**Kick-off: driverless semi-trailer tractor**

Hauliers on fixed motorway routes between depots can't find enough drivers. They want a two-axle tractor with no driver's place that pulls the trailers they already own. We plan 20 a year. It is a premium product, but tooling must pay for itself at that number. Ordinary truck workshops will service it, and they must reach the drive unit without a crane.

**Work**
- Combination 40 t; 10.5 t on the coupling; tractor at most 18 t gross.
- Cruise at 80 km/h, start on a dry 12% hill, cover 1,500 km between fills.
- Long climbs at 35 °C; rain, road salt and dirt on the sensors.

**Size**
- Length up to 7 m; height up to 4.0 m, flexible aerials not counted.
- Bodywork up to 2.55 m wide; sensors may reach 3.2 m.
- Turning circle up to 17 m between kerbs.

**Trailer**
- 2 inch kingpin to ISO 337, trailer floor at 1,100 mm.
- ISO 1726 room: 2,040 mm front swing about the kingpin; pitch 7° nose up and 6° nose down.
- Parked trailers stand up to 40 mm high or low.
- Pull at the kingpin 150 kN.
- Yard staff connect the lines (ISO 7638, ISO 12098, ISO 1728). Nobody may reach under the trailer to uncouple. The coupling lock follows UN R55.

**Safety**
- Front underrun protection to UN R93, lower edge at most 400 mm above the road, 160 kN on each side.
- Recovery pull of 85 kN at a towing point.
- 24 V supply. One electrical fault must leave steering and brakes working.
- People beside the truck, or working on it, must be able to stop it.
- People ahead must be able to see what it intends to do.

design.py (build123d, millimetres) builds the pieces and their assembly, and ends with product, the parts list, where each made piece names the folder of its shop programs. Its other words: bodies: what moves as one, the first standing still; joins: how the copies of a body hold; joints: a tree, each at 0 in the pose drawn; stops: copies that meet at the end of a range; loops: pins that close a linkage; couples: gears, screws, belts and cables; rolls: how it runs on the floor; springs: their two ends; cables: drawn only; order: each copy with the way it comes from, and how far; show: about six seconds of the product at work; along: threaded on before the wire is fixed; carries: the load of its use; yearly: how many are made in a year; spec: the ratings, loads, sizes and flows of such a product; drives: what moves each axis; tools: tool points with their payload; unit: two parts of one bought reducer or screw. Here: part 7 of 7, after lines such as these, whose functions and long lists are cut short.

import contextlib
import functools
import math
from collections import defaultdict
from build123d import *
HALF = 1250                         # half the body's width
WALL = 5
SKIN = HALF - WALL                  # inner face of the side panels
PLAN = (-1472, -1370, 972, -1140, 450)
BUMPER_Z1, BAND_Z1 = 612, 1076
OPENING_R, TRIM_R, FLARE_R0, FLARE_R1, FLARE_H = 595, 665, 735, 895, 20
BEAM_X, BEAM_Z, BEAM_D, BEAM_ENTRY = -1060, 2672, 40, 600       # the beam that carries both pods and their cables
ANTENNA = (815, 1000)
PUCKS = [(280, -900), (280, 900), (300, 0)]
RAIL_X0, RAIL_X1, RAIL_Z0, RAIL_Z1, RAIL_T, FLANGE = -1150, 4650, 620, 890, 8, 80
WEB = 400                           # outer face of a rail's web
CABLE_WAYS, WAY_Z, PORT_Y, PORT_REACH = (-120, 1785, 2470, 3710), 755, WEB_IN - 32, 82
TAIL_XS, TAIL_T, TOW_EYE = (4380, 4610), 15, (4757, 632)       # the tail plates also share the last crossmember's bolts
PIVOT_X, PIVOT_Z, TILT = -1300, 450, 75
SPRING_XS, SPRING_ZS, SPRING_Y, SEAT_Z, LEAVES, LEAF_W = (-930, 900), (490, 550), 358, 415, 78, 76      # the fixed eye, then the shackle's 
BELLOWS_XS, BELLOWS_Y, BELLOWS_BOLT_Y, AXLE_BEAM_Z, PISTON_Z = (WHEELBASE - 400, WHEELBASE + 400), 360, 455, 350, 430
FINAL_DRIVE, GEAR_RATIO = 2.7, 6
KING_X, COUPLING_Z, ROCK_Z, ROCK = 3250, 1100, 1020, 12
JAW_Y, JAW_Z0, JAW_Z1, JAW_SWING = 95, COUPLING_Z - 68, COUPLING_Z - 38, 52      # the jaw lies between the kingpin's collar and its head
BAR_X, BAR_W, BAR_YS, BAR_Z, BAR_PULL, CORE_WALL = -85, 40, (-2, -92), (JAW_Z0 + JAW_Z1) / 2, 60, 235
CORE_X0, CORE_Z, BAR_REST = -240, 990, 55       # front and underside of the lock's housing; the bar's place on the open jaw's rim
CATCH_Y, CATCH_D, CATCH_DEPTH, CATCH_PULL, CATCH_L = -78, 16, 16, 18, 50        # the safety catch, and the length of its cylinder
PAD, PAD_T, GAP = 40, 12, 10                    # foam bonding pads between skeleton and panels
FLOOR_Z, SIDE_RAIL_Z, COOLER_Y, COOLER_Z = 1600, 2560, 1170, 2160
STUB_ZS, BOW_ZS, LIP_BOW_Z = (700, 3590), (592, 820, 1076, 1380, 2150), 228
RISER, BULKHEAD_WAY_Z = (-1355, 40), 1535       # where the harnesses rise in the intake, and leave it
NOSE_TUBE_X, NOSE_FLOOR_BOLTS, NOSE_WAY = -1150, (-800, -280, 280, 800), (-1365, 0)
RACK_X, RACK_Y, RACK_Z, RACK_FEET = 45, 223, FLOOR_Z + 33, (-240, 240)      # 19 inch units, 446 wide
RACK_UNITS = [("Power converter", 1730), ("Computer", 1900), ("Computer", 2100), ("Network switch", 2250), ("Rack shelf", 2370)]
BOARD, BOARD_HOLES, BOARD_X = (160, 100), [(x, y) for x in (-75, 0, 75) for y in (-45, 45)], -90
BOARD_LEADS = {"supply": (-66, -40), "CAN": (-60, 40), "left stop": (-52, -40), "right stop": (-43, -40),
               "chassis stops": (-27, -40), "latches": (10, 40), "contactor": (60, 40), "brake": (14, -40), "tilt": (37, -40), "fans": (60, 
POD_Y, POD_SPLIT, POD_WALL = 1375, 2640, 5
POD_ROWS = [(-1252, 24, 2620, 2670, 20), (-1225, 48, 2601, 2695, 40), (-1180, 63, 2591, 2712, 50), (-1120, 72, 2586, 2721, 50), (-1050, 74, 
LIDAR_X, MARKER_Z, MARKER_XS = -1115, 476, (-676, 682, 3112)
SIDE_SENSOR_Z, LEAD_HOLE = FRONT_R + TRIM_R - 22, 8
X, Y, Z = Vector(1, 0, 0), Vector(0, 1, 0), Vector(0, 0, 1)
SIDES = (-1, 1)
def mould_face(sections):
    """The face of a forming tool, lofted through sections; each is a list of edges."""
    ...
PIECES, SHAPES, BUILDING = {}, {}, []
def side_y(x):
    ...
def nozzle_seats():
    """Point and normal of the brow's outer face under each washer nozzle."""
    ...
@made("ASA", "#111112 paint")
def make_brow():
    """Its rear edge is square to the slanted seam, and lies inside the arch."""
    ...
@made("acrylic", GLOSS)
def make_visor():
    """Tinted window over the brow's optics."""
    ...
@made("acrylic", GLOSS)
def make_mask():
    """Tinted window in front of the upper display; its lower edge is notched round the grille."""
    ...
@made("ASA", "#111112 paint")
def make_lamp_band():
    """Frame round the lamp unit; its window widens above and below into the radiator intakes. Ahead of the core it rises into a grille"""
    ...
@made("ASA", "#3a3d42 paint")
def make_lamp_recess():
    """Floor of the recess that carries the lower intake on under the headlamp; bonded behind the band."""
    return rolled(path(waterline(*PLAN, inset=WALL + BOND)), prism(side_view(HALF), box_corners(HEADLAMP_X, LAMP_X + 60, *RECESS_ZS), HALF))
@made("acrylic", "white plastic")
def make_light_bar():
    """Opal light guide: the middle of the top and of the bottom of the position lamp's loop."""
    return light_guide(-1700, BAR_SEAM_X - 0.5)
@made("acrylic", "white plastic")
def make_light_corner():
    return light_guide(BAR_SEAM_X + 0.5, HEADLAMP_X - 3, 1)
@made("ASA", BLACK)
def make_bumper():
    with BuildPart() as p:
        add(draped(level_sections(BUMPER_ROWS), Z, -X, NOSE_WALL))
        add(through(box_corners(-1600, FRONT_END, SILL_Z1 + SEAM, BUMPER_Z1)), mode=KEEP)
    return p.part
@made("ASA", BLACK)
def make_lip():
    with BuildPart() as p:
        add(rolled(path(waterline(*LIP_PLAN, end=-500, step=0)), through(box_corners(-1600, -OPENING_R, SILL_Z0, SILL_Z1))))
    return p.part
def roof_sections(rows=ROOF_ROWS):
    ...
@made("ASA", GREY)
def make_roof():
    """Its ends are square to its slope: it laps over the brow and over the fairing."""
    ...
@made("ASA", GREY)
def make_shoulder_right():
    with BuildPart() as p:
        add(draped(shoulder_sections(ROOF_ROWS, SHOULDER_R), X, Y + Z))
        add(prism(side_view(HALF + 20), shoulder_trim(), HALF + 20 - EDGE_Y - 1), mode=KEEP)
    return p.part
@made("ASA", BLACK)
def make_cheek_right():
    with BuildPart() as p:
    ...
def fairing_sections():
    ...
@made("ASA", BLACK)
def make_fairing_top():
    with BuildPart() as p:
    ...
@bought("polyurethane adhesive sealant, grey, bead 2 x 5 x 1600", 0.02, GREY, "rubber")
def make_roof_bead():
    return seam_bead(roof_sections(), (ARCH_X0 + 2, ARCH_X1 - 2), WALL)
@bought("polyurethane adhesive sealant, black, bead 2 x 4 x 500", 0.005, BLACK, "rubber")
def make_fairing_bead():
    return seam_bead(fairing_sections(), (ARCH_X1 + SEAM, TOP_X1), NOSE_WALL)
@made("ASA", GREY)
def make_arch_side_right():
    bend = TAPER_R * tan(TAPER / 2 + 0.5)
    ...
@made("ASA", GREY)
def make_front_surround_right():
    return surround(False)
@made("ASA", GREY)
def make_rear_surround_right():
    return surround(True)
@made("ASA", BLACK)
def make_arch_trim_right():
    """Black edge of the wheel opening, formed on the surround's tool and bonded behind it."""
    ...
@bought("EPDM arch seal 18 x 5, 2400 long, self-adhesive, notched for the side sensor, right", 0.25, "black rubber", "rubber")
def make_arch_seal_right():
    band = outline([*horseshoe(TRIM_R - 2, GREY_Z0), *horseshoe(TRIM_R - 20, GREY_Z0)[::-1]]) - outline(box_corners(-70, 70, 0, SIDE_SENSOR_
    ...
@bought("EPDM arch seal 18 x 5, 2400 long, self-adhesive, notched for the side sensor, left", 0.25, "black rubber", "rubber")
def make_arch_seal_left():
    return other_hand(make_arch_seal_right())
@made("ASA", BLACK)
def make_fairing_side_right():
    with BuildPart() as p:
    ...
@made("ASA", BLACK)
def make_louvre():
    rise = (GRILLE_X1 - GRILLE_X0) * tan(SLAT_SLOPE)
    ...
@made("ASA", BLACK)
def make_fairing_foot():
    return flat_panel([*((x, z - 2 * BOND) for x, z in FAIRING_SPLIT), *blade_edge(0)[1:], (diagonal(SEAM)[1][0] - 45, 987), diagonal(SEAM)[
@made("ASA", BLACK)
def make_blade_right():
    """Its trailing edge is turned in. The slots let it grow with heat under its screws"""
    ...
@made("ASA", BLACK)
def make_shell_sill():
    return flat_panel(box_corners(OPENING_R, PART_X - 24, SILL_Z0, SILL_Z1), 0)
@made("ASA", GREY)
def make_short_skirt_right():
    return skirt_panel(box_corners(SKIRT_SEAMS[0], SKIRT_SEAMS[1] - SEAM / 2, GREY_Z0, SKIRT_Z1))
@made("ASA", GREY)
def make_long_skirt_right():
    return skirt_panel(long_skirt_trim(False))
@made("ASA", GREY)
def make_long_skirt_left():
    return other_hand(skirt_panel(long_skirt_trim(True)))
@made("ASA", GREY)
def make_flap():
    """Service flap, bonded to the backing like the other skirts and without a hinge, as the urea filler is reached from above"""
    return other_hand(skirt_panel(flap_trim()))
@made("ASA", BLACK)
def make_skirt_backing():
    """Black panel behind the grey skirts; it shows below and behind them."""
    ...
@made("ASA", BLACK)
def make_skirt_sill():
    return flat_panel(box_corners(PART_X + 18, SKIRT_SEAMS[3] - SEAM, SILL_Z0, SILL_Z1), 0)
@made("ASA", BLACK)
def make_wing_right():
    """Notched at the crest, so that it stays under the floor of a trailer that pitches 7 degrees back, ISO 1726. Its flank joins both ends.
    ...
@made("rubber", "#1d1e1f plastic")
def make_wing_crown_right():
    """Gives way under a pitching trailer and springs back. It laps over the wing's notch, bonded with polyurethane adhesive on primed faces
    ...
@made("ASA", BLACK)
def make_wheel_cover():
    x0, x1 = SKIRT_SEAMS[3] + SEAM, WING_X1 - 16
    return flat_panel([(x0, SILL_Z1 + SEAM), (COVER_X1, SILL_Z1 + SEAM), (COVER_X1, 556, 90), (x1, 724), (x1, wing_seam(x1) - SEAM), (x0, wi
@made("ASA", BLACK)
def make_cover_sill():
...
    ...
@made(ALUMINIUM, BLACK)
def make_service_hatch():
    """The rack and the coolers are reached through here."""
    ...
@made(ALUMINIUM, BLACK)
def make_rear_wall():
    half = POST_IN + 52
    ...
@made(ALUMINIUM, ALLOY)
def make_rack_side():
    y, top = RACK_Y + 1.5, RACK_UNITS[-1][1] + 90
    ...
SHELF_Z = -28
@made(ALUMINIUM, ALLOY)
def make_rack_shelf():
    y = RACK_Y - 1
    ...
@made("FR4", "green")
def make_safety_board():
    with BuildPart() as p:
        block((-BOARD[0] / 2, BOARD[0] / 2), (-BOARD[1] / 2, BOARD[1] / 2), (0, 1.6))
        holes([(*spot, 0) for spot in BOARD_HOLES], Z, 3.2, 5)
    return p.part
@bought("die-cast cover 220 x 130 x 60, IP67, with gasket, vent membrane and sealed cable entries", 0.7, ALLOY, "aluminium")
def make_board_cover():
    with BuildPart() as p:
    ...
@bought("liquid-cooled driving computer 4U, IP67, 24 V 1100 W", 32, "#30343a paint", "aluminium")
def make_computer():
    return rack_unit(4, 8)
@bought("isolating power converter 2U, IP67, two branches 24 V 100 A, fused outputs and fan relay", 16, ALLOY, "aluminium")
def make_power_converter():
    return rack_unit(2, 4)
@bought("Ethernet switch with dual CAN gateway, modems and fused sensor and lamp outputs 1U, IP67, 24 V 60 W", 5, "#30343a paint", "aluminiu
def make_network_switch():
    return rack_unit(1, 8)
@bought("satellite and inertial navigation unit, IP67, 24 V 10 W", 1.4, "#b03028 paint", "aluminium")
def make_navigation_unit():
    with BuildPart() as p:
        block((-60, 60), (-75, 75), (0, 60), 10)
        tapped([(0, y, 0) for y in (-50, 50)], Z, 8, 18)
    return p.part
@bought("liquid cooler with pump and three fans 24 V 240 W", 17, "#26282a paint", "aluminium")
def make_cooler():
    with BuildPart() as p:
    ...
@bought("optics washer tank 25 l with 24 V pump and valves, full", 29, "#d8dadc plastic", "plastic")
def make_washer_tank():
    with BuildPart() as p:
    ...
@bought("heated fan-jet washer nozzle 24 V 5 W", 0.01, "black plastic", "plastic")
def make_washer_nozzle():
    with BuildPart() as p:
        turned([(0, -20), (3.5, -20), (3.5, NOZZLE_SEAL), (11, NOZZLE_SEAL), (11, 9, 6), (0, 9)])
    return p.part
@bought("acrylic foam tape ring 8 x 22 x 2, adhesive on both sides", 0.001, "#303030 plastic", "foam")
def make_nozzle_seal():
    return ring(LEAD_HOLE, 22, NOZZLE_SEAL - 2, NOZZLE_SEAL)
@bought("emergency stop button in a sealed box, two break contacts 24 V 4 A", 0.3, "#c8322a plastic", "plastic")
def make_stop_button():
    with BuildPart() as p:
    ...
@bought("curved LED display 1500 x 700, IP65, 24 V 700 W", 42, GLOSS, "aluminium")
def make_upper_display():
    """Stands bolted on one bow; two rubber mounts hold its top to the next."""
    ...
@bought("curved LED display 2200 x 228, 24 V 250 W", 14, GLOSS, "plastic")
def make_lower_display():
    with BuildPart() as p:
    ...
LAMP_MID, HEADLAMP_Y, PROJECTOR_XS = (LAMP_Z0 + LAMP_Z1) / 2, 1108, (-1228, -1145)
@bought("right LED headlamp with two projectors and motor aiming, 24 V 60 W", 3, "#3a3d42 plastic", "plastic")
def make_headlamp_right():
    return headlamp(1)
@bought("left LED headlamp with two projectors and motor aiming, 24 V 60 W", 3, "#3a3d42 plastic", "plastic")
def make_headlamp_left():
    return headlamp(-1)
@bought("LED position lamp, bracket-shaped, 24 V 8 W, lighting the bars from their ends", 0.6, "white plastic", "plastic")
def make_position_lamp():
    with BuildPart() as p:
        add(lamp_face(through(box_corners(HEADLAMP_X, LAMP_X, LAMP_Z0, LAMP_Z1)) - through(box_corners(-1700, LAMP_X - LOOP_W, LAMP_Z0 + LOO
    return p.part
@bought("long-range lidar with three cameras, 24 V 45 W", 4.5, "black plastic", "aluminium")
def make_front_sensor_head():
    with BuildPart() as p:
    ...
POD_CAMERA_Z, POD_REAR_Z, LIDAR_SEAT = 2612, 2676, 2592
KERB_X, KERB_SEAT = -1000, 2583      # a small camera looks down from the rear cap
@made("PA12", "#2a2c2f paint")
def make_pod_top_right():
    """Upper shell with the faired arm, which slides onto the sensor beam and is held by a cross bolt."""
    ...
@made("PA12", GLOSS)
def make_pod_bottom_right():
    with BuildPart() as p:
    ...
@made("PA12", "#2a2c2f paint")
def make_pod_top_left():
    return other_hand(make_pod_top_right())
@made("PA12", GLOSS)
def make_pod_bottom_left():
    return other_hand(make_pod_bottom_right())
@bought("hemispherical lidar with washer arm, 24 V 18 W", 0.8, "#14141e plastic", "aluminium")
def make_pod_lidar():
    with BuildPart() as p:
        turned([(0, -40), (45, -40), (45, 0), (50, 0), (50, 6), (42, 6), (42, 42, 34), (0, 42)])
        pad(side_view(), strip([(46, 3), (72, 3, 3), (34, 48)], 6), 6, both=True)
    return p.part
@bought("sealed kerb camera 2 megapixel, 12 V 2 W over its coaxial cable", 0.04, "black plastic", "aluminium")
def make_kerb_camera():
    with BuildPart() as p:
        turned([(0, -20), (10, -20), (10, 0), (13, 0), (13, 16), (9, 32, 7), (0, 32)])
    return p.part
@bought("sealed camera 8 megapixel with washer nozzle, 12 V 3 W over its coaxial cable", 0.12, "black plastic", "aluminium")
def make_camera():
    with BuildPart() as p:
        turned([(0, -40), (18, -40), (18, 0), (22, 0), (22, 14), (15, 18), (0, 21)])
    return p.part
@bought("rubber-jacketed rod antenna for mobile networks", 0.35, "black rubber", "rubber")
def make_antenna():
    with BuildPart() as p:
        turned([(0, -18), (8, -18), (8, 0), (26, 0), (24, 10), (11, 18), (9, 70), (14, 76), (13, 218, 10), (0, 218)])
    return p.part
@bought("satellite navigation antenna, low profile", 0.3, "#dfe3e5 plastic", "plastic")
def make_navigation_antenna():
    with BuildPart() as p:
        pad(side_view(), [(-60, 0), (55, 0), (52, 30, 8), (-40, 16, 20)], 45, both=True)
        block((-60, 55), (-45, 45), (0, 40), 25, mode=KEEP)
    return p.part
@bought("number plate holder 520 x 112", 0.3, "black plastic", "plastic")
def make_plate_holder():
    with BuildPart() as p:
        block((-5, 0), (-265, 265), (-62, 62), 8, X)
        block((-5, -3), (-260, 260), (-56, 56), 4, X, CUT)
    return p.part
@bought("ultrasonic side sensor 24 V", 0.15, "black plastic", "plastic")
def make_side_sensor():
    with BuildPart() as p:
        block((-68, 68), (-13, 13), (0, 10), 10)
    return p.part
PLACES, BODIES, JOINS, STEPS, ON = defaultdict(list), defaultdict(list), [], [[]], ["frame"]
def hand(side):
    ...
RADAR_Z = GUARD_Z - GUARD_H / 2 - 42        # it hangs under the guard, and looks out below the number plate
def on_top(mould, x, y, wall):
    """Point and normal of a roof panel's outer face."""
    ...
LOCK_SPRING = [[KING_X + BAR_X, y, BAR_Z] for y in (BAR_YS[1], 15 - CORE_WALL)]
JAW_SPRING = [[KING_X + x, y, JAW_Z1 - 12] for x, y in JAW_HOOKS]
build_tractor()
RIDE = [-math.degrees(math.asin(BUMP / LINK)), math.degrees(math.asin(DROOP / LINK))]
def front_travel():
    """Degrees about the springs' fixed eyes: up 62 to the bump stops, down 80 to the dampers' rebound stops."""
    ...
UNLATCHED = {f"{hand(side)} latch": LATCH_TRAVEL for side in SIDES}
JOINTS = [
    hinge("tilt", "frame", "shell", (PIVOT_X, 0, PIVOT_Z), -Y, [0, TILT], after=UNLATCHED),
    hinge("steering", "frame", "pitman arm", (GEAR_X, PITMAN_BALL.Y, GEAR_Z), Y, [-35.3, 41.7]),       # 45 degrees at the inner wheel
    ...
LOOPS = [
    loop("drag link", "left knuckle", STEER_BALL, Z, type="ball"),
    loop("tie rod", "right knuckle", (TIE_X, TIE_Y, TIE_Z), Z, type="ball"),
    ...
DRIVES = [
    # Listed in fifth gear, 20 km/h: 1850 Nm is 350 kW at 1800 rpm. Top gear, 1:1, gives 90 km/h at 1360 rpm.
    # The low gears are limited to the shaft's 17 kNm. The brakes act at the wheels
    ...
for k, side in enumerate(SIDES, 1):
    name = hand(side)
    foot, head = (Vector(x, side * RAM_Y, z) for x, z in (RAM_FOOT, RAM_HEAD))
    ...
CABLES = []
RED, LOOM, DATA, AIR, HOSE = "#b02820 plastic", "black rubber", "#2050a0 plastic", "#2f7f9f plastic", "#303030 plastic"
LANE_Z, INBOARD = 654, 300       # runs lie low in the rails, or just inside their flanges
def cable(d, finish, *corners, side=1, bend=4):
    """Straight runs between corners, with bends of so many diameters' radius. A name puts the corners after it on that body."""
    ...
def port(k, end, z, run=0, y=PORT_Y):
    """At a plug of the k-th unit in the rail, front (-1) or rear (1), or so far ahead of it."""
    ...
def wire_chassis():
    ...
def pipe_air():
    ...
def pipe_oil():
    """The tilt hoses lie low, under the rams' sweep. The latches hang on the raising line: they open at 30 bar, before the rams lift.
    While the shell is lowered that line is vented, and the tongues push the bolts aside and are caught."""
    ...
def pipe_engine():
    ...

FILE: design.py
def wire_shell():
    plugs, level = RACK_X - 268, dict(zip(("power", "first", "second", "switch", "shelf"), (z for _, z in RACK_UNITS)))
    switch, shelf, nose = level["switch"], level["shelf"] + SHELF_Z + 12, bow_bolts()[0].X
    washer_line = [(WASHER_AT[0] - 130, WASHER_AT[1], FLOOR_Z + 40), (-600, -600, FLOOR_Z + 40), (-600, -600, 2200)]
    board_plug = lambda name, z: (RACK_X + BOARD_X + BOARD_LEADS[name][0], BOARD_LEADS[name][1], z)
    for spot, normal in nozzle_seats():
        cable(4, AIR, "shell", *washer_line, (-1100, spot.Y - 30, 2480), spot - normal * 70, spot - normal * 20)
    for side in SIDES:
        start = [port(1, -1, 700), port(1, -1, 700, 20), port(1, -1, LANE_Z - 4, 130, 350)] if side < 0 else \
            [port(1, 1, 810, y=-PORT_Y), (1780, -PORT_Y, 810), (1780, 270, 845), (1100, 270, 845)]
        # It rises over the bump stop's stud, and crosses into the shell along the tilt axis, where it only twists.
        cable(22, LOOM, *start, (620, 350, LANE_Z - 4), (0, 350, LANE_Z + 10), (-830, 350, LANE_Z - 4), (-930, 280, LANE_Z), (-1040, 280, 537), (-1215, 380, 537), (PIVOT_X, 380, PIVOT_Z),
              "shell", (PIVOT_X, 125, PIVOT_Z), (RISER[0], RISER[1] + 5, PIVOT_Z), (RISER[0], RISER[1] + 5, 1524), (-1240, RISER[1] + 5, 1524),
              (*HARNESS_HOLES[1], 1518), (*HARNESS_HOLES[1], level["power"]), (-400, 400, level["power"]), (-400, 75, level["power"]), (plugs, 75, level["power"]), side=side, bend=3.05)

        def lead(d, finish, *corners):
            cable(d, finish, "shell", *corners, side=side)

        computer = level["second" if side > 0 else "first"]
        lead(12, RED, (plugs, 25, level["power"]), (-350, 25, level["power"]), (-350, 25, computer), (plugs, 25, computer))
        lead(6, DATA, (plugs, 75, computer), (-320, 75, computer), (-320, 75, switch), (plugs, 75, switch))
        for y, z in ((125, 2290), (175, 2320)):
            lead(16, HOSE, (plugs, y, computer), (-330, y, computer), (-330, 500, computer), (530, 900, z), (530, COOLER_Y - 75, z))
        lead(8, RED, (plugs, 75, level["power"]), (-300, 75, level["power"]), (-300, 450, 1760), (430, 950, 2200), (430, COOLER_Y - 75, 2200))
        in_beam = lambda x: [(x, BEAM_ENTRY - 80, BEAM_Z - 100), (x, BEAM_ENTRY + 7, BEAM_Z - 9), (x, POD_Y + 10, BEAM_Z - 9)]
        lead(6, DATA, (plugs, 125, switch), (-420, 125, switch), *in_beam(BEAM_X + 3), (LIDAR_X, POD_Y + 10, BEAM_Z - 9), (LIDAR_X, POD_Y + 10, LIDAR_SEAT + 28))
        cable(4, AIR, "shell", *washer_line, (-600, side * 60, 2300), *((x, side * y, z) for x, y, z in (*in_beam(BEAM_X - 3), (-1150, POD_Y, 2660), (-1174, POD_Y, POD_CAMERA_Z + 10),
                                                                                                          (POD_ROWS[0][0] + 40, POD_Y, POD_CAMERA_Z + 10))))
        lead(4, AIR, (LIDAR_X, POD_Y - 10, LIDAR_SEAT + 28), (LIDAR_X, POD_Y - 10, POD_REAR_Z - 8), (POD_ROWS[-1][0] - 40, POD_Y - 10, POD_REAR_Z - 8))       # on to the lidar and the rear camera
        lead(3, DATA, (LIDAR_X + 45, POD_Y, LIDAR_SEAT + 24), (KERB_X - 40, POD_Y, LIDAR_SEAT + 36), (KERB_X, POD_Y, LIDAR_SEAT + 36), (KERB_X, POD_Y, KERB_SEAT + 20))
        lead(3, DATA, (LIDAR_X - 45, POD_Y, POD_CAMERA_Z), (POD_ROWS[0][0] + 40, POD_Y, POD_CAMERA_Z))
        lead(3, DATA, (LIDAR_X + 25, POD_Y + 25, LIDAR_SEAT + 28), (LIDAR_X + 25, POD_Y + 25, POD_REAR_Z), (POD_ROWS[-1][0] - 60, POD_Y, POD_REAR_Z), (POD_ROWS[-1][0] - 40, POD_Y, POD_REAR_Z))
        top = on_top(mould_face(fairing_sections()), *ANTENNA, 0)[0]
        lead(5, DATA, (plugs, 175, switch), (-340, 175, switch), (-340, 400, 2600), (600, ANTENNA[1], 3690), (*ANTENNA, 3720), top - Z * 18)
        stop, (y, z) = f"{hand(side)} stop", STOP_WAY
        cable(6, LOOM, "shell", board_plug(stop, shelf), board_plug(stop, 2520), (400, side * 500, 2520), (600, side * y, 2050), (600, side * y, z), (800, side * y, z),
              (STOP_AT.X + 25, side * (STOP_AT.Y - 100), STOP_AT.Z), (STOP_AT.X + 25, side * (STOP_AT.Y - 32), STOP_AT.Z))
        hole = (HARNESS_HOLES[1][0] - 16, HARNESS_HOLES[1][1] + 8)
        down = [(plugs, 175, switch), (-400, 175, switch), (*hole, 2000), (*hole, 1505), (-1000, 430, 1505), (-1000, 430, 1570), (-1000, 900, 1570)]
        lead(6, LOOM, *down, (-1060, 1070, LAMP_MID + 76), (-1110, HEADLAMP_Y, LAMP_MID + 76), (PROJECTOR_XS[1], HEADLAMP_Y, LAMP_MID + 76))
        lead(4, LOOM, *down, (-820, 1130, 1300), (-820, 1130, MARKER_Z), (MARKER_XS[0], 1180, MARKER_Z), (MARKER_XS[0], side_y(MARKER_XS[0]) + WALL, MARKER_Z))
        lead(4, LOOM, *down, (-820, 1130, 1300), (0, 1180, 1300), (0, 1180, SIDE_SENSOR_Z), (0, SKIN + FLARE_H, SIDE_SENSOR_Z))
        lead(4, LOOM, *down, (-820, 1130, 1300), (MARKER_XS[1], 1130, 1300), (MARKER_XS[1], 1130, MARKER_Z), (MARKER_XS[1], HALF, MARKER_Z))
    for x, y in PUCKS:
        cable(4, DATA, "shell", (RACK_X + 130, y / 20, shelf + 48), (RACK_X + 130, y / 20, 2700), (x, y or 30, 3450), (x, y or 30, 3640), on_top(mould_face(roof_sections()), x, y, 0)[0] + Z * 5)
    cable(6, DATA, "shell", (plugs, 25, switch), (-300, 25, switch), (-300, 25, 2450), board_plug("CAN", 2450), board_plug("CAN", shelf))
    cable(6, DATA, "shell", (plugs, -25, switch), (-300, -25, switch), (-300, -25, 2480), (RACK_X + 100, -25, 2480), (RACK_X + 100, -25, shelf + 48))
    cable(8, RED, "shell", (plugs, -75, level["power"]), (-380, -75, level["power"]), (-380, -75, 2450), board_plug("supply", 2450), board_plug("supply", shelf))
    for k, (x, y) in enumerate(list(BOARD_LEADS.values())[4:]):       # the board's other six plugs
        x, z, back = RACK_X + BOARD_X + x, 2470 + 8 * k, -360 - 8 * k
        cable(5, LOOM, "shell", (x, y, shelf), (x, y, z), (back, y / 40 * 75, z), (back, y / 40 * 75, level["power"]), (plugs, y / 40 * 75, level["power"]))
    cable(8, RED, "shell", (plugs, -25, level["power"]), (-330, -25, level["power"]), (-330, -25, switch), (plugs, -25, switch))
    for z in (1900, 880):       # power for the displays
        cable(10, RED, "shell", (plugs, -25, level["power"]), (-400, -25, level["power"]), (-400, -25, 2000), (NOSE_WAY[0], 14, 2000), (NOSE_WAY[0], 14, z),
              (PLAN[0] + (GAP + 40) * (z > BAND_Z1), 14, z))
    cable(6, RED, "shell", (plugs, -75, level["power"]), (-300, -75, level["power"]), (-300, -500, 1680), (WASHER_AT[0] - 130, WASHER_AT[1] + 100, 1680))
    cable(8, DATA, "shell", (plugs, 25, switch), (-1100, 25, switch), (-1250, 25, BOW_ZS[-1] + 60), (nose + 110, 25, BOW_ZS[-1] + 60))
    for y, z, x in ((-14, 2000, PLAN[0] + GAP + 40), (-14, 910, PLAN[0]), (-22, RADAR_Z, RADAR_X + 15)):
        cable(8, LOOM, "shell", (plugs, -25, switch), (-1100, -25, switch), (NOSE_WAY[0], y, 2100), (NOSE_WAY[0], y, z), (x, y, z))


# Supply. The alternator (24 V, 300 A, 70 mm2) charges two battery branches through the power box.
#   A third battery, kept full by the box's isolating charger (20 A), feeds the third brake controller.
#   Each battery has a fuse on its plus pole and its minus on the rail; the engine has an earth strap. The starter has its own 95 mm2 cable from the first battery.
#   Branch A, fuse 200 A: left shell harness (100 A, 2 x 25 mm2), first steering winding (30 A), first brake controller.
#   Branch B, fuse 200 A: right shell harness (100 A, 2 x 25 mm2), second steering winding (30 A), second brake controller,
#   and behind the drive contactor, each on its own stud, the gearbox and engine controllers (20 A) and the tilt pump (45 A, at standstill only).
#   Each outlet of the box has a fuse of its own: 125 A for a shell harness, 40 A for a steering winding, 20 A for a brake controller's loom,
#   25 A for the gearbox and engine controllers, 50 A for the tilt pump and 25 A for the charger's lead.
#   In the shell the converter gives 24 V to each computer (46 A), the coolers (10 A each), displays (40 A), washer (3 A), safety board (1.5 A),
#   and through the switch to lamps and sensors (15 A): 172 A in all. With the chassis that is 230 A while driving.
# Drivers and inputs; every loom has its return and screen, and carries CAN beside the supply.
#   Engine: its own controller, by the loom over the gearbox. Clutch, gears and output speed sensor: the gearbox's controller.
#   Steering motor and its two angle sensors: two drivers in the gear, one on each branch.
#   Brakes: three controllers work the front, rear and trailer modulators; each service hose carries the lead of its wheel's speed sensor.
#   Ride height, coupling catch and coupling release: valve block with its sensor; kingpin and lock sensors: the third brake controller. Coolant level: the engine's controller.
#   Tilt rams and latches: power pack; each latch hose carries the lead of its switch.
#   Lidars, cameras, radars, lamps and antennas: supply and data from the switch; a position lamp plugs into its headlamp. Displays: data from the switch.
#   The safety board's leads for the chassis stop buttons, latch switches, drive contactor, brake release and tilt pump join the shell harnesses at the converter, which holds the fan relay.
#   Two stop buttons ride on the shell, and two stand on the latch towers for whoever works under it. All four are in series.
#   Each breaks two loops: one feeds the first relay's coil, the other is the second's return, so a short between the loops drops the second relay.
#   The relays' contacts, in series and each read back, hold the drive contactor, the tilt pump's relay and the rear modulator's parking valve. Without them the engine stops,
#   the clutch opens, the rams stand on their holding valves and the spring brakes go on; steering and service brakes stay live.
#   The remote stop and the watchdog act through the board's controller.
wire_chassis()
pipe_air()
pipe_oil()
pipe_engine()
wire_shell()

product = {
    "name": "Driverless tractor",
    "yearly": 20,

    "pieces": PIECES,
    "bodies": dict(BODIES),
    "joins": JOINS,
    "joints": JOINTS,
    "loops": LOOPS,
    "couples": [
        {"follows": "differential", "drive": "pinion", "ratio": 1 / FINAL_DRIVE, "between": ["Differential-1", "Pinion-1"], "unit": True},
        *({"follows": f"rear {hand(side)} wheel", "drive": "differential", "ratio": 1, "between": [f"Half shaft-{k}", "Differential-1"], "unit": True}
          for k, side in enumerate(SIDES, 1)),
        {"follows": "input shaft", "drive": "output shaft", "ratio": GEAR_RATIO, "between": ["Input shaft-1", "Output shaft-1"], "unit": True},
        {"follows": "crankshaft", "drive": "input shaft", "ratio": 1, "between": ["Clutch-1", "Input shaft-1"], "unit": True},      # with the clutch closed
    ],
    "stops": [
        *({"joint": "coupling pitch", "at": side * ROCK, "between": ["Coupling plate-1", "Pedestal-1"]} for side in SIDES),
        *({"joint": "lock bar", "at": end, "between": ["Lock bar-1", "Coupling plate-1"]} for end in (0, BAR_PULL)),
        *({"joint": "jaw", "at": end, "between": ["Coupling jaw-1", "Coupling plate-1"]} for end in (0, JAW_SWING)),
        *({"joint": "front springs", "at": end, "between": pair} for end, pair in zip(front_travel(), (["Spring clamp-1", "Bump stop-1"], ["Damper rod-1", "Damper body-1"]))),
    ],
    "springs": [
        {"copy": "Lock spring-1", "from": ["coupling", LOCK_SPRING[1]], "to": ["lock bar", LOCK_SPRING[0]]},
        {"copy": "Jaw spring-1", "from": ["coupling", JAW_SPRING[1]], "to": ["jaw", JAW_SPRING[0]]},
        *({"copy": f"Leaf spring-{k}", "from": ["frame", [SPRING_XS[1], side * SPRING_Y, SPRING_ZS[1]]], "to": ["front axle", [0, side * SPRING_Y, SEAT_Z]]}
          for k, side in enumerate(SIDES, 1)),
        *({"copy": f"Air bellows-{k}", "from": ["rear axle", [x, side * BELLOWS_Y, PISTON_Z]], "to": ["frame", [x, side * BELLOWS_Y, RAIL_Z0 - 24]]}
          for k, (side, x) in enumerate(((side, x) for side in SIDES for x in BELLOWS_XS), 1)),
    ],
    "rolls": {"along": [-1, 0, 0], "wheels": [["front left wheel", "Front tyre-1"], ["front right wheel", "Front tyre-2"],
                                              ["rear left wheel", "Rear tyre-1", "Rear tyre-2"], ["rear right wheel", "Rear tyre-3", "Rear tyre-4"]],
              "driven_by": "rear left wheel"},
    "drives": DRIVES,
    "tools": [{"on": "Coupling plate-1", "at": [KING_X, 0, COUPLING_Z], "payload_kg": 10500}],
    "carries": [{"on": ["Coupling plate-1"], "newtons": 103000}],
    "cables": CABLES,
    "order": STEPS[0],
    "show": [
        {"move": {"output shaft": 480, "steering": 25}, "seconds": 1.0},
        {"move": {"output shaft": 840, "steering": -20}, "seconds": 0.9},
        {"move": {"steering": 0, "ride height": RIDE[0], "handle catch": CATCH_PULL, "coupling pitch": 8}, "seconds": 0.5},
        {"move": {"lock bar": BAR_PULL}, "seconds": 0.3},
        {"move": {"jaw": JAW_SWING, "lock bar": BAR_REST}, "seconds": 0.4},
        {"move": {"output shaft": 660, "jaw": 0, "ride height": 0, "coupling pitch": 0}, "seconds": 0.8},
        {"move": {"lock bar": 0, **UNLATCHED}, "seconds": 0.4},
        {"move": {"handle catch": 0, "tilt": 50}, "seconds": 1.7},
    ],
    "spec": {"grams": 7500000, "size": [6345, 2900, 4025], "volts": 24,
             "loads": [{"on": "Coupling plate-1", "newtons": 150000, "way": [1, 0, 0], "at": [KING_X, 0, BAR_Z]},
                       {"on": "Tail plate-2", "newtons": 85000, "way": [1, 0, 0], "at": [TOW_EYE[0], WEB + TAIL_T / 2, TOW_EYE[1]]}]},
}
